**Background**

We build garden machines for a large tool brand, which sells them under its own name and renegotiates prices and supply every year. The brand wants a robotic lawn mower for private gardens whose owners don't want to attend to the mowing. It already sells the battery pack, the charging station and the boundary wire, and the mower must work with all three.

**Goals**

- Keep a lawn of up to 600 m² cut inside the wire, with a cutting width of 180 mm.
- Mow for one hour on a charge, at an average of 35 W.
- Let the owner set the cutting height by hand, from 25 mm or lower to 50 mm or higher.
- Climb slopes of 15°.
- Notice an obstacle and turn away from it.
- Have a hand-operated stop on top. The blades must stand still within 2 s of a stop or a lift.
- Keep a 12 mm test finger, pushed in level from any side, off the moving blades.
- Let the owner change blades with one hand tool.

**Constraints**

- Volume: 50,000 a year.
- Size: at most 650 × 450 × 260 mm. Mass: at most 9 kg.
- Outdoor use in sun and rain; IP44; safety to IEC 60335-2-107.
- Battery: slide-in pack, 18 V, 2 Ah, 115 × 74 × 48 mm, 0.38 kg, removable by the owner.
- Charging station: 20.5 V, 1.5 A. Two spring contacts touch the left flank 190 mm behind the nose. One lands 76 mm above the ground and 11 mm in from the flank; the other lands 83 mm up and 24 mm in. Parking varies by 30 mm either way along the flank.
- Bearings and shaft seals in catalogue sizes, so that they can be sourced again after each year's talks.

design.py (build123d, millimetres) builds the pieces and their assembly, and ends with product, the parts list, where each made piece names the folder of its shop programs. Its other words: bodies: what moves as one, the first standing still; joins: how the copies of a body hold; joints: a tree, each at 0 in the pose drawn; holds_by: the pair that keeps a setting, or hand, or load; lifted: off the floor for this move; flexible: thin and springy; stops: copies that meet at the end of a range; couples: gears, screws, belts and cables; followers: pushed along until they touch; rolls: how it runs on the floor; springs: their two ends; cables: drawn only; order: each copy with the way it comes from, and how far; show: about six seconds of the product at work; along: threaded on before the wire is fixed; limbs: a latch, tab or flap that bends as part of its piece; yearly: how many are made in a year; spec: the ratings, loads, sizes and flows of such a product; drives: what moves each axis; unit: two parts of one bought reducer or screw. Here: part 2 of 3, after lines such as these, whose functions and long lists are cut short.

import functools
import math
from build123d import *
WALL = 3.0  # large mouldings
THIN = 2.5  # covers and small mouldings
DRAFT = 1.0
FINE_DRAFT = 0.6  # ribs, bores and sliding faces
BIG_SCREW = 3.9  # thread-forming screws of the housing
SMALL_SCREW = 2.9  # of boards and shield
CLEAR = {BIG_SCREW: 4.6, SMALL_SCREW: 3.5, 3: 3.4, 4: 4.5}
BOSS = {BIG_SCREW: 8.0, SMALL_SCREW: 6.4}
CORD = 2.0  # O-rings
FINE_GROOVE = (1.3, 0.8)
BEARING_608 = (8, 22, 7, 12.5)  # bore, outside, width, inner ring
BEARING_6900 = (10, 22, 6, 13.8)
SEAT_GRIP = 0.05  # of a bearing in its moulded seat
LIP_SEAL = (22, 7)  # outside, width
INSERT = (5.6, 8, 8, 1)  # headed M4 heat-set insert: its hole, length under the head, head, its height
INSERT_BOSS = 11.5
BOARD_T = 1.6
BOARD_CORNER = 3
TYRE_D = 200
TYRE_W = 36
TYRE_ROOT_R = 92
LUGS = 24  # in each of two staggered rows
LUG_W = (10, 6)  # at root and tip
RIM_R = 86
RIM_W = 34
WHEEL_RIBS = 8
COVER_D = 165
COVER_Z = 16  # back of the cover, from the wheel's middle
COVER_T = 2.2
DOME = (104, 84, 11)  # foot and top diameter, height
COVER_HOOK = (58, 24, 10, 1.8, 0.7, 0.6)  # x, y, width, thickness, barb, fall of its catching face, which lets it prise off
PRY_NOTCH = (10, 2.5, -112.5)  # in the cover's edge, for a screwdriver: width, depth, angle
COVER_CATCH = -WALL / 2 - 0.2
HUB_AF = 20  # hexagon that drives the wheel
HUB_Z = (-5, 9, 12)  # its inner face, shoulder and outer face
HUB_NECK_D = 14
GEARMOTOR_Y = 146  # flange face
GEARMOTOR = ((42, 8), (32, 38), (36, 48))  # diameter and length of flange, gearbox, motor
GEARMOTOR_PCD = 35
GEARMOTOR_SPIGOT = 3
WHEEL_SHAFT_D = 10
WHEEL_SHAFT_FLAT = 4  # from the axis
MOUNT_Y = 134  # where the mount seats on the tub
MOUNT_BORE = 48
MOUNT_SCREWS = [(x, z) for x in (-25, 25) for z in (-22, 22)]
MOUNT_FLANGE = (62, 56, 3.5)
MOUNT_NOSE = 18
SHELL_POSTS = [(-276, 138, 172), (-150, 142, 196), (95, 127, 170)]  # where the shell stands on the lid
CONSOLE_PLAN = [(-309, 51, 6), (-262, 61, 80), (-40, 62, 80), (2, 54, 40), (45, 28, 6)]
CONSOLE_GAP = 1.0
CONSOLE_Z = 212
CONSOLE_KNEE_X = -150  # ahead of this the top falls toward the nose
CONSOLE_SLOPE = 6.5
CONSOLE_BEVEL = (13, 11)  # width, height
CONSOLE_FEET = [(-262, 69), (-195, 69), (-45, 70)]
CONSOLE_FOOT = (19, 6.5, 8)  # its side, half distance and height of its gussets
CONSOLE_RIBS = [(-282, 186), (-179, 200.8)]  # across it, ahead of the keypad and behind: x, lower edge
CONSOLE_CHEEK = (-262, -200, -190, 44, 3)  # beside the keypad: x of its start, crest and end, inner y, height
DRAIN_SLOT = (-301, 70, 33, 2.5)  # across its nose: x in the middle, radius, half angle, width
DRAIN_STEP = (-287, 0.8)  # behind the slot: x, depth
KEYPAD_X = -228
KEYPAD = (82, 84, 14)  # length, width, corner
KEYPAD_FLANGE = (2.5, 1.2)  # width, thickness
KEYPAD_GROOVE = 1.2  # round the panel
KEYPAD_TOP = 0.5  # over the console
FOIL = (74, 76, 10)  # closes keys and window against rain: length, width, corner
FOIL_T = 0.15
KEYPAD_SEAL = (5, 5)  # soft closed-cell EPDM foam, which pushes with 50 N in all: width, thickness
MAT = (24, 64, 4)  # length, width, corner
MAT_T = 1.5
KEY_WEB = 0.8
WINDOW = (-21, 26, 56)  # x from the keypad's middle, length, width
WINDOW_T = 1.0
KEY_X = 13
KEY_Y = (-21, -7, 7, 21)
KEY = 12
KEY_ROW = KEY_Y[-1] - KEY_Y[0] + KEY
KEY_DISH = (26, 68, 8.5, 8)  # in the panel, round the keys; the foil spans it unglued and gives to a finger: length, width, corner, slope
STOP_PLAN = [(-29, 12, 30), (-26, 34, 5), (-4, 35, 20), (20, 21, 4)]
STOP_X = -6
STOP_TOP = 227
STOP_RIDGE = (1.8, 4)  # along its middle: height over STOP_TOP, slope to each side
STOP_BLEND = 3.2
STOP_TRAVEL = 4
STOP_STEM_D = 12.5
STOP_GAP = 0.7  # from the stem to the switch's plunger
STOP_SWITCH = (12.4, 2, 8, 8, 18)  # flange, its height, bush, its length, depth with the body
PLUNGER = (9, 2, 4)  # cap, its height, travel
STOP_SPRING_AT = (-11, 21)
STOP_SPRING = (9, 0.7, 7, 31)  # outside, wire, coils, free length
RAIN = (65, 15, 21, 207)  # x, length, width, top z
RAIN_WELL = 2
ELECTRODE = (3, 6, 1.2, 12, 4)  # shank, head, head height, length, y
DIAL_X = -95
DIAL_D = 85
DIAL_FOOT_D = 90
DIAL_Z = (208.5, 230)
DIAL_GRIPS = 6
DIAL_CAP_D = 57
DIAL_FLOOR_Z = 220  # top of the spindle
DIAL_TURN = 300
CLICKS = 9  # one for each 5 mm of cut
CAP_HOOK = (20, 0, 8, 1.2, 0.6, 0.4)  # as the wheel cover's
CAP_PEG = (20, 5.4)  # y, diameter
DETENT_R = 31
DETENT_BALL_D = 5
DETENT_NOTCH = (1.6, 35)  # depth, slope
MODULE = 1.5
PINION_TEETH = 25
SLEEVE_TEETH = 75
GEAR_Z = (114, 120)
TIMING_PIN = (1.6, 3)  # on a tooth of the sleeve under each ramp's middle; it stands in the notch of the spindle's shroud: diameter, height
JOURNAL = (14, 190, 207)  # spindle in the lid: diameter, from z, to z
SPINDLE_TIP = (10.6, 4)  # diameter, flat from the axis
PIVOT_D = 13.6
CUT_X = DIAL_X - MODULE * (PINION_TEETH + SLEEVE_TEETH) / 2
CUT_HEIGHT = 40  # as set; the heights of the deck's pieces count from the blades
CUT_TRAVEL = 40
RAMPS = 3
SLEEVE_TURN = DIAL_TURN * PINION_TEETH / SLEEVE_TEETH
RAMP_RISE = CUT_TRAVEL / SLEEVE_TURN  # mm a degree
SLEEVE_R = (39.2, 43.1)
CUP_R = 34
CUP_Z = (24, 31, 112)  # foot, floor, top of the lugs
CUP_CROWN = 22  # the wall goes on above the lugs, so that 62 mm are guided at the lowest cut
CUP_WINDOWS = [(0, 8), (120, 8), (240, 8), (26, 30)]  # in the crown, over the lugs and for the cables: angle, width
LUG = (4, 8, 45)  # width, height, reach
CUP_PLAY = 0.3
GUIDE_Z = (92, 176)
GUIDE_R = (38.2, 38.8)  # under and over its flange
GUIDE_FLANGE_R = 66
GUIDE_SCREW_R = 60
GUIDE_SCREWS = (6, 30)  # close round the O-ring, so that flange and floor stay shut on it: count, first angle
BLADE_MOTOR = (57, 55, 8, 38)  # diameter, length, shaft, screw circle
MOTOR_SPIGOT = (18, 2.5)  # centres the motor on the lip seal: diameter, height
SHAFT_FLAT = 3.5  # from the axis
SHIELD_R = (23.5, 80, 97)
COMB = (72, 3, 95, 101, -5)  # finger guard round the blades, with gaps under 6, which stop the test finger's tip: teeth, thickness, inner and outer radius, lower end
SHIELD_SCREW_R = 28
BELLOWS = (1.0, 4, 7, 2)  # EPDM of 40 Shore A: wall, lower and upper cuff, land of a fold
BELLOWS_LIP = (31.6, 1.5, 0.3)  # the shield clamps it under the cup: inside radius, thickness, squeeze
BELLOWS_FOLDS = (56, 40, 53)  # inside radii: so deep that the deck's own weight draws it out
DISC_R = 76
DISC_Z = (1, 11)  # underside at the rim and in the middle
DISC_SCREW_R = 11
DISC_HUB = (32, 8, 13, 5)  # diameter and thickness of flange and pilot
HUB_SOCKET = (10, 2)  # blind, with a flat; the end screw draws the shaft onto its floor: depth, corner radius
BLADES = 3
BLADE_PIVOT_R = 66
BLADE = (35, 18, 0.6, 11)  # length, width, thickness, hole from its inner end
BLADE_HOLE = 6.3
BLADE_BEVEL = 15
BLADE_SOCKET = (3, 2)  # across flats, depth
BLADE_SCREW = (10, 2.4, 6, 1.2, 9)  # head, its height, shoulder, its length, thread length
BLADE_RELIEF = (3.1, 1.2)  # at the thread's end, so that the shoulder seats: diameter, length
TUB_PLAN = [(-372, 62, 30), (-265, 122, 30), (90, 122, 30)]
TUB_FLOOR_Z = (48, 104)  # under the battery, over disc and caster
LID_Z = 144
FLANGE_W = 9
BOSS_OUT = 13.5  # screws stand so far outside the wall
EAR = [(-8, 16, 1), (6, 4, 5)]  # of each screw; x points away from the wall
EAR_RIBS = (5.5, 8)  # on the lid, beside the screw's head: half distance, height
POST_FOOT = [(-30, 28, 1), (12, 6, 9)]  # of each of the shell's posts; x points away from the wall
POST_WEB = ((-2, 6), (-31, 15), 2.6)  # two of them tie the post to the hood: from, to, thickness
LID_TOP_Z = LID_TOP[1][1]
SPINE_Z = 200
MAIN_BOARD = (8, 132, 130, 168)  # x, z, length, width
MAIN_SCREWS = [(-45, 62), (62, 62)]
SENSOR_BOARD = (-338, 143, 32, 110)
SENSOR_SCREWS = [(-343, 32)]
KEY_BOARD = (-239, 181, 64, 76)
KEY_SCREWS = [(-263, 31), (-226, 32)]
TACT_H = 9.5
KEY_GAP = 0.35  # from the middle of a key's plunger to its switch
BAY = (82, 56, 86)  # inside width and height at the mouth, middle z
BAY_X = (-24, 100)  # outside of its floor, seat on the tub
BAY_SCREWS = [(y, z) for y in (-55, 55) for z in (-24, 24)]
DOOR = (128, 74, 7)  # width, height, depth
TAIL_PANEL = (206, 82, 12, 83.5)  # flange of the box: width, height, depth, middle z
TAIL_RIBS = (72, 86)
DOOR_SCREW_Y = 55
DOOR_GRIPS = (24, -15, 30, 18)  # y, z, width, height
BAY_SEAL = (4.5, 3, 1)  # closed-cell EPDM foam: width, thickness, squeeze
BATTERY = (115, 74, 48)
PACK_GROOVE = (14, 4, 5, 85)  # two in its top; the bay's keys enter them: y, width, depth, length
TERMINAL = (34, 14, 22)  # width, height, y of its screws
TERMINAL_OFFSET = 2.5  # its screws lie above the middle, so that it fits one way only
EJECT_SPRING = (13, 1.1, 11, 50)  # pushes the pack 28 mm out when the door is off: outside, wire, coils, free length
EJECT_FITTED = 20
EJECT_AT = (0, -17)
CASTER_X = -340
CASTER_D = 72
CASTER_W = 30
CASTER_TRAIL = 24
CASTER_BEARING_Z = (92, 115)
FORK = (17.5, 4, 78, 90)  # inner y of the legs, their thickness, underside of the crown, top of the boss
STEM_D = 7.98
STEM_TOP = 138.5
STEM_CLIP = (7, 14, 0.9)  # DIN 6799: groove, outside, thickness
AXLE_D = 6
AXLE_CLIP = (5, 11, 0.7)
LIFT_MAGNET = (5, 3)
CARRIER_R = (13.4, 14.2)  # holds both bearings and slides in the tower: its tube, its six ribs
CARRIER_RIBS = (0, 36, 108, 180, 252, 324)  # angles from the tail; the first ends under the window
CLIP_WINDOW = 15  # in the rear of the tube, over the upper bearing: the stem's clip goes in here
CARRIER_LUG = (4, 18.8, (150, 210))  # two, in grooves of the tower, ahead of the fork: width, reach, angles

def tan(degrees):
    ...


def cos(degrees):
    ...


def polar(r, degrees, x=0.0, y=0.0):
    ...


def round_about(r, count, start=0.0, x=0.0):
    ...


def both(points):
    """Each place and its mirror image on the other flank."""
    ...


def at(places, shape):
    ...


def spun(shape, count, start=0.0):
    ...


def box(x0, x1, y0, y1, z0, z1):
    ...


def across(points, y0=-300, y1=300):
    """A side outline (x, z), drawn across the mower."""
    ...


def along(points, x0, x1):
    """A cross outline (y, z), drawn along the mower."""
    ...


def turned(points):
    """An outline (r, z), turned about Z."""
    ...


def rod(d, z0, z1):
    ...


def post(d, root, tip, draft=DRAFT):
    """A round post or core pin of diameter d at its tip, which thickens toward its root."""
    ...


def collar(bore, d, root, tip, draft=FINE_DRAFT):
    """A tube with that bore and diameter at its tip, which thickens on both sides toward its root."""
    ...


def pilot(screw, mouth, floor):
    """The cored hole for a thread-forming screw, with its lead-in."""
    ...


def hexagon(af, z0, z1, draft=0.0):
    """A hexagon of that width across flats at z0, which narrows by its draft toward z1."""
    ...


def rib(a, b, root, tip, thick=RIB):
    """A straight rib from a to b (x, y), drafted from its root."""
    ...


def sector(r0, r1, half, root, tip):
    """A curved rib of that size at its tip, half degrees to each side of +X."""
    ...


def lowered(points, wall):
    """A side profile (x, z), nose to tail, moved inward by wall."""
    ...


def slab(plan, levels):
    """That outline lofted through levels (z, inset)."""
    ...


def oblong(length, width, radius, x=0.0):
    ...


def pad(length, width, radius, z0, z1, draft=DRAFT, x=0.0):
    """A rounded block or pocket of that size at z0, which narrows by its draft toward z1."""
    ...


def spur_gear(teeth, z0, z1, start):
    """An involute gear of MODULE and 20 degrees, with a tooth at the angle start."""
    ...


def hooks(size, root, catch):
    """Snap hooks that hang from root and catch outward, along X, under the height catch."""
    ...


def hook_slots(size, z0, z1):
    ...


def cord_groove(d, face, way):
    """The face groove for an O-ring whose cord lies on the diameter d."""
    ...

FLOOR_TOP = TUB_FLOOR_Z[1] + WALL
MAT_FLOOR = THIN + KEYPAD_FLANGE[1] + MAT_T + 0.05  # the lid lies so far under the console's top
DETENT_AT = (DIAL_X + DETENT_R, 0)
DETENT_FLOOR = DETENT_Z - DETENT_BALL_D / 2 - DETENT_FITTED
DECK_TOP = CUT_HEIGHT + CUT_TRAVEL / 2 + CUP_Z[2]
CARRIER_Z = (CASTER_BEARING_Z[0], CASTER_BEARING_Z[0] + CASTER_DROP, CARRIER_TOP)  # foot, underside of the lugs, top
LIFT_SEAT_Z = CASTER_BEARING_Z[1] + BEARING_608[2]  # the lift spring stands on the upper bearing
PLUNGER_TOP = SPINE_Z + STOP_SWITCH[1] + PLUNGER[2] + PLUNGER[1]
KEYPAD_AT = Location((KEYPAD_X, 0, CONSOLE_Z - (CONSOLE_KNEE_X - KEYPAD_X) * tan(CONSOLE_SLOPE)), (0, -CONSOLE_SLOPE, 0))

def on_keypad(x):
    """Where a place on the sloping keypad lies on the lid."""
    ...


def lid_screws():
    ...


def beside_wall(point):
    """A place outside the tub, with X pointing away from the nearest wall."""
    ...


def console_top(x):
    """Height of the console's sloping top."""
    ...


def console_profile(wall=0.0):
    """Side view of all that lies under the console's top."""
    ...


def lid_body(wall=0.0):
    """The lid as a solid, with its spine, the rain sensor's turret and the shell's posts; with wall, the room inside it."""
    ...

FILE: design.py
def make_chassis_lid():
    top, under = LID_Z + WALL, SPINE_Z - WALL
    journal, journal_foot, journal_top = JOURNAL
    rain_x, rain_l, rain_w, rain_z = RAIN
    dial, stop = (DIAL_X, 0), (STOP_X, 0)
    inside = [
        *at(both(CONSOLE_FEET), post(BOSS[BIG_SCREW], LID_TOP_Z, LID_TOP_Z - 13.5)),
        *at(both(KEY_SCREWS), post(BOSS[SMALL_SCREW], 205, KEY_BOARD[1] + BOARD_T)),
        *at([dial], post(journal + 6.5, SPINE_Z, journal_foot + 0.3)),
        *at([DETENT_AT], post(DETENT_BALL_D + 4.6, SPINE_Z, DETENT_FLOOR - THIN)),
        *(s.moved(Location((CUT_X, 0))) for s in spun(sector(GUIDE_R[1] - 0.1, GUIDE_R[1] + 1.5, 13, 210, DECK_TOP + 0.5), RAMPS)),  # these centre the guide and stop the deck
        *(rib((-268, y), (50, y), LID_TOP_Z, LID_TOP_Z - 15) for _, y in both([(0, 88), (0, 53)])),
        *(rib((x, y), (x, math.copysign(TUB_PLAN[1][1] - WALL, y)), LID_TOP_Z, LID_TOP_Z - 14) for x, y in both([(x, 53) for x in (-205, -150, -95, -10, 40)])),
    ]
    (apart, tall), hood = EAR_RIBS, -BOSS_OUT - WALL - 2.5
    ear = [slab(EAR, [(LID_Z, 0), (top, 0.05)]), *(rib((hood, y), (2, y), top - 1, top + tall) & across([(hood - 1, LID_Z), (hood - 1, top + tall), (2, top), (2, LID_Z)]) for y in (-apart, apart))]
    (a, b), (c, d), thick = POST_WEB
    webs = lambda z: [rib((a, side * b), (c, side * d), top - 1, min(z - 6, LID_TOP_Z - 2), thick) for side in (-1, 1)]
    mat_l, mat_w, mat_r = MAT
    fence = pad(mat_l + 3.6, mat_w + 3.6, mat_r + 1.8, -MAT_FLOOR - 0.5, 1.2 - MAT_FLOOR, 8, KEY_X).cut(pad(mat_l + 0.8, mat_w + 0.8, mat_r + 0.4, 1.2 - MAT_FLOOR, -MAT_FLOOR - 0.5, 8, KEY_X))
    with BuildPart() as lid:
        add(lid_body())
        add(slab(TUB_PLAN, [(LID_Z, -FLANGE_W), (top, 0.1 - FLANGE_W)]))
        add([s.moved(beside_wall(p)) for p in lid_screws() for s in ear])
        # each of the shell's posts stands on a broad foot, with two webs to the hood and a drain between them
        add([s.moved(beside_wall(p)) for p in both(SHELL_POSTS) for s in (slab(POST_FOOT, [(LID_Z, 0), (top, 0.05)]), *webs(p[2]))])
        add([rod(3, LID_Z, top).moved(beside_wall(p) * Location((-11, 0))) for p in both(SHELL_POSTS)], mode=Mode.SUBTRACT)
        add(fence.moved(KEYPAD_AT))  # locates the key mat
        # on the spine: bearing of the spindle, the detent's pocket, the dial's stop, and the stop button's spring pins and guide, on whose rim it bottoms
        add(at([dial], post(journal + 8.4, SPINE_Z - 1, journal_top)))
        add(at([DETENT_AT], post(DETENT_BALL_D + 4.6, SPINE_Z - 1, DIAL_Z[0] - 0.7)))
        add(sector(36, 38.5, (360 - DIAL_TURN) / 4, SPINE_Z - 1, DIAL_Z[0] + 3).moved(Location(dial, 180)))
        add(at([stop], collar(STOP_STEM_D + 0.9, STOP_STEM_D + 4.4, SPINE_Z - 1, STOP_TOP - THIN - STOP_TRAVEL)))
        add(at(both([STOP_SPRING_AT]), collar(3.6, STOP_SPRING[0] - 2 * STOP_SPRING[1] - 0.6, SPINE_Z - 1, SPINE_Z + 6)))
        add(lid_body(WALL).cut(*inside), mode=Mode.SUBTRACT)
        add(at(lid_screws(), rod(CLEAR[BIG_SCREW] + 0.6, LID_Z, top)), mode=Mode.SUBTRACT)
        add([rod(CLEAR[BIG_SCREW] + 0.6, z - WALL, z).moved(Location((x, y))) for x, y, z in both(SHELL_POSTS)], mode=Mode.SUBTRACT)
        add(at(both(CONSOLE_FEET), pilot(BIG_SCREW, LID_TOP_Z, LID_TOP_Z - 11.5)), mode=Mode.SUBTRACT)
        for x, y in both(KEY_SCREWS):
            roof = KEYPAD_AT.position.Z + (x - KEYPAD_X) * tan(CONSOLE_SLOPE) - MAT_FLOOR - THIN
            add(at([(x, y)], pilot(SMALL_SCREW, KEY_BOARD[1] + BOARD_T, roof)), mode=Mode.SUBTRACT)
        add(at([stop], rod(STOP_SWITCH[2] + 0.2, under, SPINE_Z)), mode=Mode.SUBTRACT)
        r, gland = journal / 2 + 0.2, journal / 2 + 0.8 * CORD
        add(at([dial], turned([(0, journal_foot), (r + 0.6, journal_foot), (r + 0.15, journal_foot + 1), (r, journal_top - 2.9), (gland, journal_top - 2.9), (gland, journal_top - 0.4), (gland + 0.3, journal_top), (0, journal_top)])), mode=Mode.SUBTRACT)
        add(at([DETENT_AT], post(DETENT_BALL_D + 0.15, DIAL_Z[0], DETENT_FLOOR, 0.52)), mode=Mode.SUBTRACT)
        add([pad(20, 48, 2, 206, 186, x=on_keypad(WINDOW[0])), pad(KEY + 4.4, KEY_ROW + 4.4, 3, 206, 190, x=on_keypad(KEY_X))], mode=Mode.SUBTRACT)
        add(pad(rain_l - 5, rain_w - 5, 2.5, rain_z, rain_z - RAIN_WELL, 5, rain_x), mode=Mode.SUBTRACT)
        add(at(both([(rain_x, ELECTRODE[4])]), rod(ELECTRODE[0] - 0.03, rain_z - 7, rain_z)), mode=Mode.SUBTRACT)
        add(at(both([(rain_x, ELECTRODE[4])]), rod(ELECTRODE[0] + 2 * FINE_GROOVE[1], rain_z - RAIN_WELL - FINE_GROOVE[0], rain_z - RAIN_WELL)), mode=Mode.SUBTRACT)  # O-rings
    return lid.part


def electrode_profile():
    d, head, high, length, _ = ELECTRODE
    return [(0, -length), (d / 2 - 0.3, -length), (d / 2, 0.4 - length), (d / 2, 0), (head / 2, 0), (head / 2, high - 0.4), (head / 2 - 0.5, high), (0, high)]


def make_rain_electrode():
    with BuildPart() as pin:
        add(turned(electrode_profile()))
    return pin.part


def board(size, screws):
    x, z, length, width = size
    with BuildPart() as plate:
        with BuildSketch():
            RectangleRounded(length, width, BOARD_CORNER)
            with Locations(*((a - x, b) for a, b in both(screws))):
                Circle(1.6, mode=Mode.SUBTRACT)
        extrude(amount=BOARD_T)
    return plate.part


def make_main_board():
    return board(MAIN_BOARD, MAIN_SCREWS)


def make_sensor_board():
    return board(SENSOR_BOARD, SENSOR_SCREWS)


def make_keypad_board():
    return board(KEY_BOARD, KEY_SCREWS)


# ======================================================================= battery bay: Z points to the tail, Y up, z = 0 at the seat on the tub
BAY_DEEP = BAY_X[0] - BAY_X[1]
BATTERY_Z = BAY_DEEP + THIN + 4  # the pack's nose
DOOR_SCREWS = [(-DOOR_SCREW_Y, 0), (DOOR_SCREW_Y, 0)]
TERMINAL_SCREWS = [(-TERMINAL[2], TERMINAL_OFFSET), (TERMINAL[2], TERMINAL_OFFSET)]
EJECT_FLOOR = BATTERY_Z - EJECT_FITTED


def insert_hole(foot, way):
    """The hole of an insert whose foot is flush with that face; the countersink leaves a screw's shoulder on brass alone."""
    r, length = INSERT[0] / 2, INSERT[1]
    return turned([(0, foot), (r + 0.5, foot), (r, foot + 0.5 * way), (r, foot + length * way), (0, foot + length * way)])


def bay_body(wall=0.0):
    """The battery box without its flange; with wall, the room inside it."""
    return pad(BAY[0] + 2 * (THIN - wall), BAY[1] + 2 * (THIN - wall), 7 - wall, WALL, BAY_DEEP + wall, FINE_DRAFT)


def make_battery_box():
    width, high, _ = TERMINAL
    wide, tall, deep, middle = TAIL_PANEL
    floor, r = BAY_DEEP + THIN, EJECT_SPRING[0] / 2
    key_y, groove_w, groove_h, groove_l = PACK_GROOVE
    key = rib((0, BATTERY[2] / 2 - groove_h + 0.5), (0, BAY[1] / 2 + 1), floor - 1, BATTERY_Z + groove_l - 5, groove_w - 0.4)
    rails = [across([(s * (BATTERY[1] / 2 + 0.2), floor), (s * (BATTERY[1] / 2 + 1.3), -2), (s * (BAY[0] / 2 + 1), -2), (s * (BAY[0] / 2), floor)], -2, 2) for s in (-1, 1)]
    rails = [r & along([(-1.6, floor), (1.6, floor), (0.5, 0), (-0.5, 0)], -60, 60) for r in rails]
    runners = [along([(s * (BATTERY[2] / 2 + 0.1), floor), (s * (BATTERY[2] / 2 + 1.2), -2), (s * (BAY[1] / 2 + 1), -2), (s * (BAY[1] / 2), floor)], -2, 2) & across([(-1.6, floor), (1.6, floor), (0.5, 0), (-0.5, 0)]) for s in (-1, 1)]
    with BuildPart() as bay:
        add(bay_body())
        with Locations((0, middle - BAY[2])):  # the tail panel, with its turned-in edge
            add(pad(wide, tall, 10, WALL, WALL - deep).cut(pad(wide - 2 * THIN, tall - 2 * THIN, 10 - THIN, WALL - deep, 0)))
            add([rib((x, 8 - tall / 2), (x, tall / 2 - 8), WALL - 1, WALL + 3, 2.2) for y in TAIL_RIBS for x in (-y, y)])
        add(at(DOOR_SCREWS, post(INSERT_BOSS, 1, WALL - INSERT[1])))
        add(at(TERMINAL_SCREWS, post(BOSS[SMALL_SCREW], BAY_DEEP + 1, BAY_DEEP - 7)))
        add(at([EJECT_AT], post(2 * r + 4.4, BAY_DEEP + 1, EJECT_FLOOR - THIN)))
        add(pad(BAY[0] + 2 * THIN, BAY[1] + 2 * THIN, 7, WALL, WALL + 1.2).cut(pad(BAY[0] + 0.1, BAY[1] + 0.1, 7 - THIN, WALL + 1.2, WALL)))  # the door's seal sits round this rim
        add(bay_body(THIN), mode=Mode.SUBTRACT)
        add(rails + [r for runner in runners for r in at([(-22, 0), (22, 0)], runner)])
        add(at(BAY_SCREWS, rod(CLEAR[BIG_SCREW], 0, WALL)), mode=Mode.SUBTRACT)
        add(at([(-key_y, 0), (key_y, 0)], key))  # upside down, the pack butts on these
        add(at(DOOR_SCREWS, insert_hole(WALL, -1)), mode=Mode.SUBTRACT)
        add(at(TERMINAL_SCREWS, pilot(SMALL_SCREW, BAY_DEEP - 7, BAY_DEEP + 1)), mode=Mode.SUBTRACT)
        # the eject spring's pocket, whose narrow floor holds its end coil
        add(at([EJECT_AT], turned([(0, EJECT_FLOOR), (r, EJECT_FLOOR), (r, EJECT_FLOOR + 1.5), (r + 0.3, EJECT_FLOOR + 2.5), (r + 0.5, floor - 0.6), (r + 1.1, floor), (0, floor)])), mode=Mode.SUBTRACT)
        add(pad(width + 0.6, high + 0.6, 1.5, BAY_DEEP, floor), mode=Mode.SUBTRACT)
    return bay.part


def make_bay_seal():
    wide, thick, _ = BAY_SEAL
    with BuildPart() as seal:
        with BuildSketch():
            RectangleRounded(BAY[0] + 2 * THIN + 2 * wide, BAY[1] + 2 * THIN + 2 * wide, 7 + wide)
            RectangleRounded(BAY[0] + 2 * THIN, BAY[1] + 2 * THIN, 7, mode=Mode.SUBTRACT)
        extrude(amount=thick)
    return seal.part


def make_battery_door():
    """z = 0 is its rim, on the flange of the box."""
    width, high, deep = DOOR
    y, z, grip_w, grip_h = DOOR_GRIPS
    grips = [(-y, z), (y, z)]
    lip_w, lip_h, lip_z = BAY[0] + 2 * THIN + BAY_SEAL[0], BAY[1] + 2 * THIN + BAY_SEAL[0], BAY_SEAL[1] - BAY_SEAL[2]
    with BuildPart() as door:
        add(slab(oblong(width, high, 8), [(0, 0), (deep - 1.5, 0.2), (deep, 1.7)]))
        add(pad(width - 3, high - 3, 6.5, 0, deep - THIN), mode=Mode.SUBTRACT)
        add(pad(lip_w + THIN, lip_h + THIN, 10.5, deep - 1, lip_z).cut(pad(lip_w - THIN + 0.2, lip_h - THIN + 0.2, 8.1, lip_z, deep - 1)))  # presses the seal
        add([rib((-36, s), (36, s), deep - 1, BATTERY_Z + BATTERY[0] - WALL) for s in (0, 12)])  # hold the pack in against its spring
        add(at(DOOR_SCREWS, post(13, deep - 1, 0)))
        add(at(DOOR_SCREWS, post(8.8, deep, THIN)), mode=Mode.SUBTRACT)
        add(at(DOOR_SCREWS, rod(CLEAR[4], 0, THIN)), mode=Mode.SUBTRACT)
        add(at(grips, pad(grip_w + 4, grip_h + 4, 5, deep - 1, deep - 3 - THIN)))
        add(at(grips, pad(grip_w, grip_h, 3, deep, deep - 3, 10)), mode=Mode.SUBTRACT)
        add(rib((-50, 6 - high / 2), (50, 6 - high / 2), deep - 1, deep + 3, 2.2))  # finger lip
    return door.part


# ======================================================================= console, keypad, stop button, dial
@functools.cache
def console_body(wall=0.0):
    """The console as a solid, bevelled along its top; with wall, the room under it."""
    wide, high = CONSOLE_BEVEL
    foot = LID_TOP_Z - wall
    sides = slab(CONSOLE_PLAN, [(foot, CONSOLE_GAP + wall), (foot + 40, CONSOLE_GAP + wall + 40 * tan(DRAFT))])
    shrink = wall * math.hypot(wide, high) / high
    bevel = lambda plan: slab(plan, [(CONSOLE_Z - 6 * high, CONSOLE_GAP - 5 * wide + shrink), (CONSOLE_Z + 4, CONSOLE_GAP + wide + 4 * wide / high + shrink)])
    level = bevel([(-340, CONSOLE_PLAN[2][1], 30), *((x, y, r + 15) for x, y, r in CONSOLE_PLAN[2:])])
    sloping = bevel([(-400, CONSOLE_PLAN[1][1] + 0.5, 30), (100, CONSOLE_PLAN[1][1] + 0.5, 30)]).rotate(Axis((CONSOLE_KNEE_X, 0, CONSOLE_Z), (0, 1, 0)), -CONSOLE_SLOPE)
    start, crest, end, y, tall = CONSOLE_CHEEK
    cheek = across([(start, console_top(start) - 0.2), (crest, console_top(crest) + tall), (end, console_top(end) - 0.2)]) & along([(y - 0.5, 195), (70, 195), (70, 215), (y + 0.5, 215)], start, end)
    top = across(console_profile(wall))
    return (sides & level & sloping & (top if wall else top.fuse(cheek, cheek.mirror(Plane.XZ)))).solid()


def make_console():
    length, width, corner = KEYPAD
    side, apart, tall = CONSOLE_FOOT
    sole, (nose, radius, half, wide), (step_x, deep) = LID_TOP_Z + THIN, DRAIN_SLOT, DRAIN_STEP
    gussets = [rib((x, -12), (x, 5), sole - 1, sole + tall, 1.6) & along([(-12, LID_TOP_Z), (-12, sole + tall), (5, sole), (5, LID_TOP_Z)], -side, side) for x in (-apart, apart)]
    foot = [pad(side, side, 3, LID_TOP_Z, sole).moved(Location((0, -3))), *gussets]
    ribs = [rib((x, -70), (x, 70), console_top(x) - 1, z, 1.7) for x, z in CONSOLE_RIBS]
    slot = sector(radius - wide / 2, radius + wide / 2, half, 200, 190).moved(Location((nose + radius, 0), 180))
    step = rod(2 * radius, 190, 200).moved(Location((nose + radius, 0))) & across([(nose - 1, console_top(nose - 1) - deep), (step_x, console_top(step_x) - deep), (step_x + 2 * deep, console_top(step_x) + deep), (nose - 1, 200)], -radius * cos(90 - half), radius * cos(90 - half))
    with BuildPart() as console:
        add(console_body())
        add([s.moved(Location((x, y), 180 * (y < 0))) for x, y in both(CONSOLE_FEET) for s in foot])
        add(console_body(THIN).cut(*ribs), mode=Mode.SUBTRACT)
        add(at(both(CONSOLE_FEET), rod(CLEAR[BIG_SCREW], LID_TOP_Z, sole)), mode=Mode.SUBTRACT)
        add([slot, step], mode=Mode.SUBTRACT)
        add(pad(length + 0.3, width + 0.4, corner, 190, 215, 0, KEYPAD_X + 0.15), mode=Mode.SUBTRACT)
        add(slab(oblong(length, width, corner), [(-KEYPAD_GROOVE - 0.5, 0.5), (0.2, -KEYPAD_GROOVE - 0.2)]).moved(KEYPAD_AT), mode=Mode.SUBTRACT)
        add(at([(DIAL_X, 0)], rod(DIAL_FOOT_D + 2, CONSOLE_Z - THIN - 0.5, CONSOLE_Z + 1)), mode=Mode.SUBTRACT)
        add(slab(STOP_PLAN, [(CONSOLE_Z - THIN, -0.5), (CONSOLE_Z + 1, -0.6)]), mode=Mode.SUBTRACT)
    return console.part


FOIL_Z = KEYPAD_TOP - FOIL_T - 0.05  # floor of the panel's sunk field
SEAL_FRAME = (KEYPAD[0] - 4.2, KEYPAD[1] - 4.2, KEYPAD[2] - 2.1)  # outside of the keypad's seal


def make_keypad_panel():
    """z = 0 is the console's top."""
    length, width, corner = KEYPAD
    lap, thick = KEYPAD_FLANGE
    x, window_l, window_w = WINDOW
    foot, roof = -THIN - thick, KEYPAD_TOP - THIN
    *dish, slope = KEY_DISH
    run = (dish[0] - KEY) / 2
    with BuildPart() as panel:
        add(slab(oblong(length, width, corner), [(-THIN, 0), (KEYPAD_TOP - 0.6, 0.1), (KEYPAD_TOP, 0.7)]))
        add(pad(length + 2 * lap, width + 2 * lap, corner + lap, foot, -THIN))
        add(pad(length - 4, width - 4, corner - 2, foot, roof), mode=Mode.SUBTRACT)
        add(pad(MAT[0] - 2, MAT[1] - 1, 4, roof, foot, x=KEY_X).cut(pad(KEY + 7, KEY_ROW + 6, 2.5, foot, roof, x=KEY_X)))  # holds the key mat down
        add(pad(FOIL[0] + 0.6, FOIL[1] + 0.6, FOIL[2] + 0.3, KEYPAD_TOP, FOIL_Z), mode=Mode.SUBTRACT)
        add(pad(window_l + 0.4, window_w + 0.4, 2.2, FOIL_Z, FOIL_Z - WINDOW_T, x=x), mode=Mode.SUBTRACT)
        add(pad(window_l - 5, window_w - 5, 1.5, FOIL_Z, roof, x=x), mode=Mode.SUBTRACT)
        add(pad(KEY + 2, KEY_ROW + 2, 2.5, FOIL_Z, roof, x=KEY_X), mode=Mode.SUBTRACT)
        add(slab(oblong(*dish, KEY_X), [(FOIL_Z, 0), (FOIL_Z - run * tan(slope), run)]), mode=Mode.SUBTRACT)
    return panel.part


def make_keypad_foil():
    with BuildPart() as foil:
        with BuildSketch():
            RectangleRounded(*FOIL)
        extrude(amount=FOIL_T)
    return foil.part


def make_keypad_seal():
    length, width, corner = SEAL_FRAME
    wide, thick = KEYPAD_SEAL
    with BuildPart() as seal:
        with BuildSketch():
            RectangleRounded(length, width, corner)
            RectangleRounded(length - 2 * wide, width - 2 * wide, corner - wide, mode=Mode.SUBTRACT)
        extrude(amount=thick)
    return seal.part


def make_display_window():
    with BuildPart() as window:
        with BuildSketch():
            RectangleRounded(WINDOW[1], WINDOW[2], 2)
        extrude(amount=WINDOW_T)
    return window.part


def make_key_mat():
    """Carries the four keys under the foil; z = 0 is the console's top."""
    keys = [(KEY_X, y) for y in KEY_Y]
    reach = (KEY_BOARD[1] + BOARD_T + TACT_H + KEY_GAP - KEYPAD_AT.position.Z - KEY_X * cos(90 - CONSOLE_SLOPE)) / cos(CONSOLE_SLOPE)
    with BuildPart() as mat:
        add(pad(*MAT, -MAT_FLOOR, MAT_T - MAT_FLOOR, x=KEY_X))
        add(pad(KEY + 4.4, KEY_ROW + 4.4, 3, MAT_T - MAT_FLOOR, KEY_WEB - MAT_FLOOR, x=KEY_X), mode=Mode.SUBTRACT)
        add(at(keys, pad(KEY, KEY, 2, KEY_WEB - MAT_FLOOR, FOIL_Z - 0.05, 3)))
        add(at(keys, post(4.5, -MAT_FLOOR, reach, 2)))
    return mat.part


def stop_body(wall=0.0):
    """The button as a solid, with a ridge along its top; with wall, the room under it."""
    foot, ridge, fall = CONSOLE_Z - THIN - 2, STOP_TOP + STOP_RIDGE[0] - wall, 50 * tan(STOP_RIDGE[1])
    roof = along([(-50, foot), (-50, ridge - fall), (0, ridge), (50, ridge - fall), (50, foot)], -50, 50)
    body = (slab(STOP_PLAN, [(foot, wall), (ridge + 1, 0.45 + wall)]) & roof).solid()
    return body.fillet(STOP_BLEND - wall, [e for e in body.edges() if e.bounding_box().min.Z > foot + 1 and e.bounding_box().size.Y > 0.01])


def make_stop_button():
    foot, roof, end = CONSOLE_Z - THIN - 2, STOP_TOP - THIN, PLUNGER_TOP + STOP_GAP
    under = roof + STOP_RIDGE[0]
    with BuildPart() as button:
        add(stop_body())
        add(slab(STOP_PLAN, [(foot, -2.2), (foot + 2, -2.1)]))  # flange under the console
        add(stop_body(THIN), mode=Mode.SUBTRACT)
        add(at([(STOP_X, 0)], collar(PLUNGER[0] - 2, STOP_STEM_D - 0.2, under + 0.5, end, 0.52)))  # stem, which presses the plunger
        add([r.moved(Location((STOP_X, 0))) for r in spun(rib((5, 0), (10, 0), under + 0.5, roof, 1.4), 4, 45)])  # these bottom on the lid's guide
        add(at(both([STOP_SPRING_AT]), post(STOP_SPRING[0] + 0.4, under - 0.5, roof)))  # seats of the springs
        add(at(both([STOP_SPRING_AT]), collar(3.8, STOP_SPRING[0] - 2 * STOP_SPRING[1] - 0.6, roof, roof - 6)))
    return button.part


def keyed(d, flat, z0, z1, draft=0.0):
    """A round of diameter d at z1 with one flat toward +X."""
    more = abs(z1 - z0) * tan(draft)
    return post(d, z0, z1, draft).cut(across([(flat + more, z0), (flat, z1), (d, z1), (d, z0)], -d, d))


def click_angles():
    return [-DIAL_TURN / 2 + k * DIAL_TURN / (CLICKS - 1) for k in range(CLICKS)]


def make_height_dial():
    foot, top = DIAL_Z
    r, flare, well, floor = DIAL_D / 2, DIAL_FOOT_D / 2, DIAL_CAP_D / 2 - 2, DIAL_FLOOR_Z
    scale_z, hub_z = top - 1, JOURNAL[2] + 0.3
    deep, slope = DETENT_NOTCH
    notch = along([(0, foot + deep), (-(deep + 1) / tan(slope), foot - 1), ((deep + 1) / tan(slope), foot - 1)], DETENT_R - 3, DETENT_R + 3)
    grip = sector(r - 1, r + 0.9, 17, CONSOLE_Z + 1, top - 3.5)
    tick = box(r - 10, r - 5, -0.5, 0.5, scale_z - 0.3, scale_z + 1)
    with BuildPart() as dial:
        add(turned([(flare - THIN, foot), (flare, foot), (flare - 0.1, CONSOLE_Z + 1), (r + 0.4, CONSOLE_Z + 3), (r, top - 1.2), (r - 1.2, top), (r - 3, top), (r - 3.5, scale_z),
                    (well, scale_z), (well - 0.2, floor + THIN), (0, floor + THIN), (0, floor), (well + 2, floor), (well + 2.2, scale_z - THIN), (r - THIN, scale_z - THIN), (r - 2, CONSOLE_Z + 2), (flare - THIN - 0.1, CONSOLE_Z)]))
        add(spun(grip, DIAL_GRIPS, 15))
        add(collar(2 * DETENT_R - 2, 2 * DETENT_R + 2, scale_z - 1, foot))  # track of the detent ball
        add([notch.rotate(Axis.Z, a) for a in click_angles()], mode=Mode.SUBTRACT)
        add(sector(36, 38, (360 - DIAL_TURN) / 4, scale_z - 1, foot))  # meets the lid's stop
        add(post(SPINDLE_TIP[0] + 5.6, floor + 1, hub_z))
        add(keyed(SPINDLE_TIP[0] + 0.1, SPINDLE_TIP[1] + 0.05, hub_z, floor, FINE_DRAFT), mode=Mode.SUBTRACT)
        add(rod(CLEAR[BIG_SCREW], floor, floor + THIN), mode=Mode.SUBTRACT)
        add(hook_slots(CAP_HOOK, floor, floor + THIN) + at(both([(0, CAP_PEG[0])]), rod(CAP_PEG[1] + 0.3, floor, floor + THIN)), mode=Mode.SUBTRACT)
        add([tick.rotate(Axis.Z, a) for a in click_angles()], mode=Mode.SUBTRACT)
    return dial.part


def make_dial_cap():
    seat = DIAL_Z[1] - 1
    with BuildPart() as cap:
        add(turned([(0, seat), (DIAL_CAP_D / 2, seat), (DIAL_CAP_D / 2 - 0.05, seat + 1.2), (DIAL_CAP_D / 2 - 1, seat + 2), (0, seat + 2)]))
        add(hooks(CAP_HOOK, seat, DIAL_FLOOR_Z))
        add(at(both([(0, CAP_PEG[0])]), collar(CAP_PEG[1] - 2.2, CAP_PEG[1], seat, DIAL_FLOOR_Z + 0.5)))  # these take the torque off the hooks
    return cap.part


def make_dial_spindle():
    low, high = GEAR_Z[0] - 1, GEAR_Z[1] + 0.5
    d, shoulder, end = JOURNAL
    shroud, bore = MODULE * (PINION_TEETH + 2) / 2 + 0.5, PIVOT_D / 2 + 0.3
    notch = [(MODULE * PINION_TEETH / 2 - TIMING_PIN[0], TIMING_PIN[0] / 2 + 0.2), (shroud + 0.5, TIMING_PIN[0] + 0.9)]
    with BuildPart() as spindle:
        add(spur_gear(PINION_TEETH, low, high, 0))
        # the shroud over the teeth keeps the sleeve down
        add(turned([(0, high), (shroud, high), (shroud - 0.1, high + THIN), (10.6, high + THIN), (9.7, high + THIN + 1), (8.9, shoulder), (d / 2 + 0.15, shoulder), (d / 2 - 0.01, end - 0.5), (d / 2 - 0.5, end), (0, end)]))
        add(Solid.extrude(Face(Wire.make_polygon([(-x, s * y, high) for s in (-1, 1) for x, y in notch[::s]])), (0, 0, THIN)), mode=Mode.SUBTRACT)  # for the sleeve's timing pin
        add(keyed(*SPINDLE_TIP, end, DIAL_FLOOR_Z, FINE_DRAFT))
        add(turned([(bore + 2.2, low), (14.6, low), (14.4, high), (bore + 2.4, high)]), mode=Mode.SUBTRACT)
        add(turned([(0, low), (bore + 0.4, low), (bore, low + 0.5), (bore - 0.75, shoulder - 4), (4.3, shoulder - 2), (4.1, end - 2.5), (0, end - 2.5)]), mode=Mode.SUBTRACT)
        add(pilot(BIG_SCREW, DIAL_FLOOR_Z, DIAL_FLOOR_Z - 12.5), mode=Mode.SUBTRACT)
    return spindle.part


# ======================================================================= height adjuster: about the disc's axis
LUG_Z = CUT_HEIGHT + CUP_Z[2] - LUG[1]


def ramp_z(angle):
    """Height of the ramp at an angle from the lug that rests on it."""
    slope = math.degrees(RAMP_RISE) / (SLEEVE_R[0] + 0.4)
    return LUG_Z - LUG[0] / 2 * (math.hypot(1, slope) - 1) - RAMP_RISE * angle

def make_height_sleeve():
    low, high = GEAR_Z
    inner, outer = SLEEVE_R
    first, last = -SLEEVE_TURN / 2 - 4.5, SLEEVE_TURN / 2 + 4.5
    top = ramp_z(first)
    sections = []
    for k in range(11):
        a, lean = first + (last - first) * k / 10, 1.5 * k / 10
        way, side = Vector(*polar(1, a)), Vector(*polar(1, a + 90))
        sections.append(Wire.make_polygon([way * r + side * s + Vector(0, 0, z) for r, s, z in ((inner - 2, 0, ramp_z(a)), (outer + 2, 0, ramp_z(a)), (outer + 2, lean, top + 5), (inner - 2, lean, top + 5))]))
    less = (top - low) * tan(0.52)
    with BuildPart() as sleeve:
        add(spur_gear(SLEEVE_TEETH, low, high, 0))
        add(at(round_about(MODULE * SLEEVE_TEETH / 2 - 0.2, RAMPS), post(TIMING_PIN[0], high, high + TIMING_PIN[1])))
        add(turned([(outer - 1, high - WALL), (52, high - WALL), (52.1, high), (outer - 1, high)]), mode=Mode.SUBTRACT)
        add(turned([(0, low), (outer, low), (outer - less, top), (0, top)]))
        add(turned([(0, low), (inner, low), (inner + less, top), (0, top)]), mode=Mode.SUBTRACT)
        add(spun(Solid.make_loft(sections), RAMPS), mode=Mode.SUBTRACT)
    return sleeve.part


def cup_radius(z):
    return CUP_R + (z - CUP_Z[0]) * tan(0.52)


def make_cup_guide():
    low, high = GUIDE_Z
    under, over = GUIDE_R
    top, reach = FLOOR_TOP + WALL, DIAL_X - CUT_X
    bore = lambda z: cup_radius(z - CUT_HEIGHT + CUT_TRAVEL / 2) + CUP_PLAY
    slot_z, half = LUG_Z - CUT_TRAVEL / 2 - 1.5, LUG[0] / 2 + 0.25
    slot = along([(-half, slot_z), (half, slot_z), (half + 0.55, high - 1), (half + 1.5, high), (-half - 1.5, high), (-half - 0.55, high - 1)], 20, 50)
    with BuildPart() as guide:
        add(turned([(0, low), (under - 0.2, low), (under, FLOOR_TOP), (GUIDE_FLANGE_R, FLOOR_TOP), (GUIDE_FLANGE_R - 0.1, top), (SLEEVE_R[1] - 0.5, top), (SLEEVE_R[1] - 0.6, GEAR_Z[0]),
                    (SLEEVE_R[1] - 2.4, GEAR_Z[0]), (SLEEVE_R[1] - 2.5, top), (over, top), (over - (high - top) * tan(0.52), high), (0, high)]))
        add(turned([(0, low), (bore(low), low), (bore(high - 1), high - 1), (bore(high) + 0.6, high), (0, high)]), mode=Mode.SUBTRACT)
        add(spun(slot, RAMPS), mode=Mode.SUBTRACT)
        add(pad(34, 24, 11.5, FLOOR_TOP, top, x=reach - 5))
        with Locations((reach, 0)):  # pivot of the dial's spindle
            add([post(PIVOT_D + 3.6, top, GEAR_Z[0] - 1), post(PIVOT_D, top, GEAR_Z[1] + 5, 0.52)])
            add(post(PIVOT_D - 4, FLOOR_TOP, GEAR_Z[1] + 3), mode=Mode.SUBTRACT)
        with Locations(Plane.XY.offset(top)), PolarLocations(GUIDE_SCREW_R, *GUIDE_SCREWS):
            Hole(CLEAR[BIG_SCREW] / 2, WALL)
    return guide.part


# ======================================================================= cutting deck: z = 0 is the underside of the blades
def cup_windows(reach):
    """The windows in the cup's crown, out to that radius."""
    low, high, lean = CUP_Z[2], CUP_Z[2] + CUP_CROWN + 1, CUP_CROWN * tan(4)
    return [along([(-w / 2, low), (w / 2, low), (w / 2 + lean, high), (-w / 2 - lean, high)], 20, reach).rotate(Axis.Z, a) for a, w in CUP_WINDOWS]


def make_motor_cup():
    foot, floor, top = CUP_Z
    width, high, reach = LUG
    seal_d, seal_w = LIP_SEAL
    r, centre, rim = cup_radius, top - high + width / 2, foot + BELLOWS_LIP[1] - BELLOWS_LIP[2]
    crown, register = top + CUP_CROWN, MOTOR_SPIGOT[0] / 2 + 0.05
    with BuildPart() as cup:
        add(turned([(r(rim) - 2, rim), (r(rim), rim), (r(crown), crown), (r(crown) - 2.3, crown), (r(floor) - 2.8, floor + WALL), (register + 0.5, floor + WALL), (register, floor + WALL - 0.5), (register, floor),
                    (seal_d / 2, floor), (seal_d / 2, floor - seal_w + 0.5), (seal_d / 2 + 0.4, floor - seal_w), (seal_d / 2 + 2.2, floor - seal_w), (seal_d / 2 + 2.4, floor), (r(foot) - 2.2, floor)]))
        add(cup_windows(reach), mode=Mode.SUBTRACT)
        with BuildSketch(Plane.YZ.offset(r(top) - 1.5), mode=Mode.PRIVATE) as lug:
            with Locations((0, centre)):
                Circle(width / 2)
                Polygon((-width / 2, 0), (width / 2, 0), (width / 2 + 0.06, top - centre), (-width / 2 - 0.06, top - centre), align=None)
        finger = extrude(lug.sketch, reach - r(top) + 2, mode=Mode.PRIVATE) & across([(20, top - high - 1), (reach - 0.2, top - high - 1), (reach, top), (20, top)])
        add(spun(finger, RAMPS))
        add(at(round_about(SHIELD_SCREW_R, 4, 45), post(BOSS[SMALL_SCREW], floor + 1, foot)))
        add(at(round_about(SHIELD_SCREW_R, 4, 45), pilot(SMALL_SCREW, foot, foot + 8)), mode=Mode.SUBTRACT)
        add(at(round_about(BLADE_MOTOR[3] / 2, 4), rod(CLEAR[4], floor, floor + WALL)), mode=Mode.SUBTRACT)
    return cup.part


def shield_profile(wall=0.0):
    hole, flat, rim = SHIELD_R
    return lowered([(hole, CUP_Z[0]), (flat, CUP_Z[0]), (rim - 0.1, 10), (rim, 3)], wall)


def make_blade_shield():
    teeth, thick, near, far, end = COMB
    inner, (*outer, (rim, foot)) = shield_profile(THIN), shield_profile()
    tooth = rib((near, 0), (far, 0), foot, end, thick) & across([(near - 1, foot), (far, foot), (far - 3, end), (near - 1, end)])  # its slope lifts the deck over a stone
    with BuildPart() as shield:
        add(turned([*outer, (rim, foot + THIN), (far - 0.1, foot + THIN), (far, foot), (inner[-1][0], foot), *inner[-2::-1]]))
        add(spun(tooth, teeth, 180 / teeth))
        add([rib(polar(38, a), polar(SHIELD_R[1] + 2, a), CUP_Z[0] - 2, CUP_Z[0] - THIN - 5, 1.6) for a in range(0, 360, 30)])
        add(at(round_about(SHIELD_SCREW_R, 4, 45), rod(CLEAR[SMALL_SCREW], CUP_Z[0] - THIN, CUP_Z[0])), mode=Mode.SUBTRACT)
    return shield.part


CUFFS = [(CUP_R - 0.15, CUP_Z[0]), (GUIDE_R[0] - 0.3, TUB_FLOOR_Z[1] - 0.3 - CUT_HEIGHT)]  # inside radius and end of the bellows' cuffs


def bellows_profile():
    """Inside and outside of the bellows, from its lower cuff up. The cuffs are stretched on cup and guide."""
    wall, lower, upper, land = BELLOWS
    (a, low), (b, high) = CUFFS
    rise = (high - low - lower - upper) / (len(BELLOWS_FOLDS) + 1)
    folds = [(r, low + lower + rise * (k + 1) + side * land / 2) for k, r in enumerate(BELLOWS_FOLDS) for side in (-1, 1)]
    inside = [(a, low), (a, low + lower), *folds, (b, high - upper), (b, high)]
    return inside, lowered(inside, wall)


def make_bellows():
    inside, outside = bellows_profile()
    with BuildPart() as bellows:
        add(turned([*inside, *outside[::-1]]))
        add(collar(2 * BELLOWS_LIP[0], 2 * outside[0][0], CUP_Z[0], CUP_Z[0] + BELLOWS_LIP[1], 0))
    return bellows.part


DISC_TOP = DISC_Z[1] + WALL
DISC_SCREW_AT = round_about(DISC_SCREW_R, 3, 60)
HUB_FOOT, HUB_TOP = DISC_TOP - DISC_HUB[3], DISC_TOP + DISC_HUB[1]
SHAFT_FOOT = HUB_TOP - HUB_SOCKET[0]
INSERT_TOP = DISC_Z[0] + INSERT[1]


def make_disc_hub():
    d, thick, spigot, _ = DISC_HUB
    deep, corner = HUB_SOCKET
    hole = CLEAR[4] / 2
    with BuildPart() as hub:
        add(turned([(hole, HUB_FOOT), (spigot / 2 - 0.5, HUB_FOOT), (spigot / 2, HUB_FOOT + 0.5), (spigot / 2, DISC_TOP), (d / 2 - 0.5, DISC_TOP), (d / 2, DISC_TOP + 0.5), (d / 2, HUB_TOP), (hole, HUB_TOP)]))
        with BuildSketch(Plane.XY.offset(HUB_TOP)) as socket:
            Circle(BLADE_MOTOR[2] / 2)
            split(bisect_by=Plane.YZ.offset(SHAFT_FLAT), keep=Keep.BOTTOM)
            fillet(socket.vertices().group_by(Axis.X)[-1], corner)
        extrude(amount=-deep, mode=Mode.SUBTRACT)
        with Locations(Plane.XY.offset(HUB_TOP)), Locations(*DISC_SCREW_AT):
            Hole(2, thick)
    return hub.part


def make_blade_disc():
    low, mid = DISC_Z
    top, pivots = low + THIN, round_about(BLADE_PIVOT_R, BLADES)
    bore = DISC_HUB[2] / 2 + 0.05
    with BuildPart() as disc:
        add(turned([(bore, mid), (23, mid), (37, low), (DISC_R, low), (DISC_R - 0.07, low + 6), (DISC_R - 2, low + 6), (DISC_R - 2.2, top), (38, top), (23.5, DISC_TOP), (bore + 0.4, DISC_TOP), (bore + 0.05, DISC_TOP - 0.4)]))
        add([rib(polar(30, a), polar(DISC_R - 1, a), top - 1, low + 5.5, 1.6).cut(turned([(0, low), (37.5, low), (23, mid + 0.5), (0, mid + 0.5)])) for a in range(30, 360, 60)])
        add(at(pivots, post(INSERT_BOSS, top - 1, INSERT_TOP)))
        add(at(pivots, insert_hole(low, 1)), mode=Mode.SUBTRACT)
        add(at(DISC_SCREW_AT, rod(CLEAR[4], mid, DISC_TOP)), mode=Mode.SUBTRACT)
    return disc.part


def make_blade():
    length, width, thick, hole = BLADE
    run = thick / tan(BLADE_BEVEL)
    with BuildPart() as blade:
        with BuildSketch():
            with Locations((length / 2 - hole, 0)):
                RectangleRounded(length, width, 1)
            Circle(BLADE_HOLE / 2, mode=Mode.SUBTRACT)
        extrude(amount=thick)
        add([along([(s * width / 2, 0), (s * (width / 2 - run), thick), (s * width / 2, thick)], -length, length) for s in (-1, 1)], mode=Mode.SUBTRACT)  # two cutting edges
    return blade.part


def make_blade_screw():
    """z = 0 is the shoulder that bears on the insert; the thread points up and has a nylon patch, which locks it."""
    head, high, shoulder, long, thread = BLADE_SCREW
    foot, (neck, relief) = -long - high, BLADE_RELIEF
    with BuildPart() as screw:
        add(turned([(0, foot), (head / 2 - 1, foot), (head / 2, foot + 1), (head / 2, -long), (shoulder / 2, -long), (shoulder / 2, 0), (2, 0), (2, thread - 0.5), (1.5, thread), (0, thread)]))
        add(collar(neck, shoulder, 0, relief, 0), mode=Mode.SUBTRACT)
        add(hexagon(BLADE_SOCKET[0], foot, foot + BLADE_SOCKET[1]), mode=Mode.SUBTRACT)
    return screw.part


# ======================================================================= drive wheels: Z points outward
def make_motor_mount():
    """z = 0 is the gearmotor's flange."""
    seat, spigot = MOUNT_Y - GEARMOTOR_Y, MOUNT_BORE / 2 - 0.2
    length, width, thick = MOUNT_FLANGE
    room, r = GEARMOTOR[0][0] / 2 + 0.3, (BEARING_6900[1] - SEAT_GRIP) / 2
    shoulder, seal = GEARMOTOR_SPIGOT + BEARING_6900[2] + 0.2, MOUNT_NOSE - LIP_SEAL[1]
    with BuildPart() as mount:
        add(pad(length, width + 2, 6, seat, seat + thick))
        add(turned([(0, seat - 4), (spigot - 0.6, seat - 4), (spigot - 0.05, seat - 3), (spigot, seat), (room + 3, seat + thick), (room + 2.8, WALL - 1), (room + 1.8, WALL), (r + 2.9, WALL), (r + 2.6, MOUNT_NOSE), (0, MOUNT_NOSE)]))
        add([rib(polar(room + 1.5, a), polar(length / 2 - 1, a), seat + 1, -1) for a in (0, 180)])
        add(turned([(0, seat - 4), (room + 0.25, seat - 4), (room, 0), (r + 0.5, 0), (r + 0.12, 0.4), (r + 0.08, GEARMOTOR_SPIGOT), (r, GEARMOTOR_SPIGOT + 0.2), (r, shoulder), (r - 1.2, shoulder), (r - 1.25, seal), (r, seal), (r, MOUNT_NOSE - 0.5), (r + 0.4, MOUNT_NOSE), (0, MOUNT_NOSE)]), mode=Mode.SUBTRACT)
        add(cord_groove(MOUNT_BORE + 2 + CORD, seat, 1), mode=Mode.SUBTRACT)
        add(at(MOUNT_SCREWS, post(CLEAR[BIG_SCREW], seat, seat + thick)), mode=Mode.SUBTRACT)
        add(at(round_about(GEARMOTOR_PCD / 2, 4, 45), rod(CLEAR[3], 0, WALL)), mode=Mode.SUBTRACT)
    return mount.part


def make_wheel_hub():
    inner, shoulder, outer = HUB_Z
    with BuildPart() as hub:
        add(hexagon(HUB_AF, inner, shoulder))
        add(rod(HUB_NECK_D, shoulder, outer))
        add(keyed(WHEEL_SHAFT_D + 0.06, WHEEL_SHAFT_FLAT + 0.03, inner, outer), mode=Mode.SUBTRACT)
    return hub.part


def wheel_rim(grow=0.0):
    """The rim as a solid drum, with the bead and the ribs that key the tyre."""
    r, half = RIM_R + grow, RIM_W / 2
    drum = turned([(0, -half), (r - 0.3, -half), (r, -1.5), (r + 1.5, -1.3), (r + 1.55, 0), (r + 1.5, 1.3), (r, 1.5), (r - 0.3, half), (0, half)])
    key = rib((r - 1, 0), (r + 1.2, 0), 0, half - 3, 2).fuse(rib((r - 1, 0), (r + 1.2, 0), 0, 3 - half, 2))
    return drum.fuse(*spun(key, LUGS // 2, 180 / LUGS))


def make_wheel():
    inner, shoulder, outer = HUB_Z
    web, half, r = WALL / 2, RIM_W / 2, RIM_R - WALL
    with BuildPart() as wheel:
        add(wheel_rim())
        add([turned([(0, s * web), (r - 1, s * web), (r - 0.1, s * (web + 1)), (r + 0.2, s * half), (0, s * half)]) for s in (-1, 1)], mode=Mode.SUBTRACT)
        add([hexagon(HUB_AF + 6.4, 0, outer, DRAFT), hexagon(HUB_AF + 6.4, 0, inner + 1, DRAFT)])
        outside = rib((12, 0), (r + 1, 0), 0, COVER_Z, 2).cut(across([(0, outer - 3), (40, outer - 3), (DOME[0] / 2, COVER_Z + 0.1), (0, COVER_Z + 0.1)]))
        add(spun(outside, WHEEL_RIBS))
        add(spun(rib((30, 0), (r + 1, 0), 0, 3 - half, 2).cut(across([(28, -web), (28, -half), (70, -half)])), WHEEL_RIBS, 0))
        add(hexagon(HUB_AF + 0.4, inner + 1, shoulder, FINE_DRAFT), mode=Mode.SUBTRACT)
        add(rod(HUB_NECK_D + 0.3, shoulder, outer), mode=Mode.SUBTRACT)
        add(hook_slots(COVER_HOOK, -web, web), mode=Mode.SUBTRACT)
    return wheel.part


def tyre_body():
    """The tyre with its middle filled."""
    half, r = TYRE_W / 2, TYRE_ROOT_R
    root, tip = LUG_W
    lug = Solid.make_loft([Wire.make_polygon([(r - 2, -root / 2 + d, z), (TYRE_D / 2 + 1, -tip / 2 + d, z), (TYRE_D / 2 + 1, tip / 2 - d, z), (r - 2, root / 2 - d, z)]) for z, d in ((0, 0), (half - 0.5, 0.4))], ruled=True)
    lug = lug & turned([(0, 0), (TYRE_D / 2, 0), (TYRE_D / 2 - 0.3, half - 3), (TYRE_D / 2 - 2.5, half - 0.5), (0, half - 0.5)])
    band = turned([(0, -half), (r - 1.2, -half), (r - 0.3, 1 - half), (r, 0), (r - 0.3, half - 1), (r - 1.2, half), (0, half)])
    return band.fuse(*spun(lug, LUGS), *spun(lug.mirror(Plane.XY), LUGS, 180 / LUGS))


def make_tyre():
    with BuildPart() as tyre:
        add(tyre_body())
        add([wheel_rim(), rod(2 * RIM_R - WALL, -TYRE_W, TYRE_W)], mode=Mode.SUBTRACT)
    return tyre.part


def make_wheel_cover():
    back, face, r = COVER_Z, COVER_Z + COVER_T, COVER_D / 2
    foot, crown, high = DOME[0] / 2, DOME[1] / 2, DOME[2]
    dome = [(0, face + high), (crown - 1.5, face + high), (crown + 1, face + high - 0.9), (foot - 1.5, face + 2.5), (foot, face)]
    under, (wide, deep, angle) = lowered(dome, COVER_T), PRY_NOTCH
    spoke = along([(-3, face - 0.5), (-1.4, face + 1.6), (1.4, face + 1.6), (3, face - 0.5)], foot - 1.5, r - 2)
    with BuildPart() as cover:
        add(turned([*dome, (r - 5, face), (r - 3.8, face + 1.8), (r - 1, face + 1.8), (r - 0.1, face + 0.6), (r, back), (foot - 1.3, back), *under[-2::-1]]))
        add(spun(spoke, WHEEL_RIBS))
        add(hooks(COVER_HOOK, back, COVER_CATCH))
        add(pad(2 * deep, wide, 1, face + 2, back, 2, r).rotate(Axis.Z, angle), mode=Mode.SUBTRACT)
    return cover.part


# ======================================================================= caster: about its swivel axis
CLIP_Z = LIFT_SEAT_Z + 0.1
AXLE_END = FORK[0] + FORK[1]  # outer faces of the fork at the axle
AXLE_AT = Location((CASTER_X + CASTER_TRAIL, 0, CASTER_D / 2), (90, 0, 0))


def make_caster_carrier():
    """Seats of the two 608 bearings; only its narrow ribs touch the tower, so that grit falls through."""
    foot, lug_z, top = CARRIER_Z
    tube, crest = CARRIER_R
    wide, reach, angles = CARRIER_LUG
    lower, upper = CASTER_BEARING_Z
    r, neck, width = (BEARING_608[1] - SEAT_GRIP) / 2, BEARING_608[1] / 2 - 1.1, BEARING_608[2]
    barrel = lambda radius, draft: turned([(0, foot), (radius - (lug_z - foot) * tan(draft), foot), (radius, lug_z), (radius - (top - 1 - lug_z) * tan(draft), top - 1), (radius - 0.8, top), (0, top)])
    runner = rib((tube - 2, 0), (crest + 1, 0), lug_z, top, 2.4).fuse(rib((tube - 2, 0), (crest + 1, 0), lug_z, foot, 2.4)) & barrel(crest, 0.52)
    seat, half, more = LIFT_SEAT_Z, CLIP_WINDOW / 2, (top - LIFT_SEAT_Z) * tan(DRAFT)
    window = along([(-half, seat), (half, seat), (half + more, top), (-half - more, top)], 0, reach)
    with BuildPart() as carrier:
        add(barrel(tube, FINE_DRAFT))
        add([runner.rotate(Axis.Z, a - angles[0]) for a in CARRIER_RIBS])
        add([rib((tube - 1, 0), (reach, 0), lug_z, lug_z + 8, wide).rotate(Axis.Z, a - angles[0]) for a in angles])
        add(turned([(0, lower), (r + 0.4, lower), (r, lower + 0.4), (r, lower + width), (neck, lower + width), (neck + (upper - lower - width) * tan(DRAFT), upper), (r, upper),
                    (r, seat - 0.4), (r + 0.2, seat), (r + 0.2 + more, top), (0, top)]), mode=Mode.SUBTRACT)
        add(window.rotate(Axis.Z, -angles[0]), mode=Mode.SUBTRACT)
    return carrier.part


def make_caster_fork():
    inner, thick, crown, top = FORK
    axle_z, roof, eye = CASTER_D / 2, crown + thick, 9
    with BuildPart() as fork:
        with BuildSketch(Plane.XZ):
            with BuildLine():
                Polyline(polar(eye, 215, CASTER_TRAIL, axle_z), (-12, crown - 6), (-12.3, roof), (CASTER_TRAIL + eye + 1.5, roof), polar(eye, -2, CASTER_TRAIL, axle_z))
                ThreePointArc(polar(eye, -2, CASTER_TRAIL, axle_z), (CASTER_TRAIL, axle_z - eye), polar(eye, 215, CASTER_TRAIL, axle_z))
            make_face()
        extrude(amount=30, both=True)
        less = tan(0.52)
        add(along([(s * (inner + thick + (z - crown) * less), z) for s, z in ((-1, 20), (1, 20), (1, roof), (-1, roof))], -20, 40), mode=Mode.INTERSECT)
        add(along([(-inner - (crown - 22) * less, 20), (inner + (crown - 22) * less, 20), (inner, crown - 2), (inner - 2, crown), (2 - inner, crown), (-inner, crown - 2)], -20, 40), mode=Mode.SUBTRACT)
        add([post(15, roof - 1, top), post(15, roof - 1, crown - 3)])
        add([rib(polar(6, a), polar(d, a), roof - 1, top - 3.5, 2.6) for a, d in ((0, 30), (35, 30), (-35, 30), (90, 19), (-90, 19))])
        add(turned([(0, crown - 3), (STEM_D / 2 - 0.03, crown - 3), (STEM_D / 2 - 0.03, top - 0.5), (STEM_D / 2 + 0.4, top), (0, top)]), mode=Mode.SUBTRACT)
        add(rod(AXLE_D + 0.1, -30, 30).moved(Location((CASTER_TRAIL, 0, axle_z), (90, 0, 0))), mode=Mode.SUBTRACT)
    return fork.part


def stem_profile(stock=0.0):
    """With stock on its journal, as it is before grinding."""
    r, foot, seat, top = STEM_D / 2, FORK[2] - 2, FORK[3], CASTER_BEARING_Z[0]
    pocket, floor = LIFT_MAGNET[0] / 2 + 0.08, STEM_TOP - LIFT_MAGNET[1]
    return [(0, foot), (r - 0.5, foot), (r, foot + 0.8), (r, seat), (5.8, seat), (5.8, top), (r + stock, top), (r + stock, STEM_TOP - 0.8), (r - 0.4, STEM_TOP), (pocket + 0.3, STEM_TOP), (pocket, STEM_TOP - 0.3), (pocket, floor), (0, floor)]


def make_caster_stem():
    with BuildPart() as stem:
        add(turned(stem_profile()))
        add(collar(STEM_CLIP[0], 10, CLIP_Z, CLIP_Z + STEM_CLIP[2] + 0.05, 0), mode=Mode.SUBTRACT)  # DIN 6799 groove
    return stem.part


def axle_profile():
    r = AXLE_D / 2
    return [(0, -AXLE_END - 1.8), (4.6, -AXLE_END - 1.8), (5, -AXLE_END - 1.4), (5, -AXLE_END), (r, -AXLE_END), (r, AXLE_END + 2.5), (r - 0.5, AXLE_END + 3), (0, AXLE_END + 3)]


def make_caster_axle():
    with BuildPart() as axle:
        add(turned(axle_profile()))
        add(collar(AXLE_CLIP[0], 8, AXLE_END, AXLE_END + AXLE_CLIP[2] + 0.05, 0), mode=Mode.SUBTRACT)  # DIN 6799 groove
    return axle.part


def make_caster_wheel():
    r, half, hub, bore = CASTER_D / 2, CASTER_W / 2, FORK[0] - 0.2, AXLE_D / 2 + 0.15
    side = [(r - 0.4, half - 5), (r - 1.5, half - 2), (r - 3, half), (r - 3.9, half), (r - 4.1, 1.4), (bore + 3.2, 1.4), (bore + 2.9, hub), (bore + 0.5, hub), (bore + 0.15, hub - 0.5)]
    with BuildPart() as wheel:
        add(turned([(r, 0), *side, (bore, 0), *((a, -z) for a, z in side[::-1])]))
        add([s for way in (-1, 1) for s in spun(rib((bore + 2, 0), (r - 3, 0), 0, way * (half - 3)), 6)])
    return wheel.part
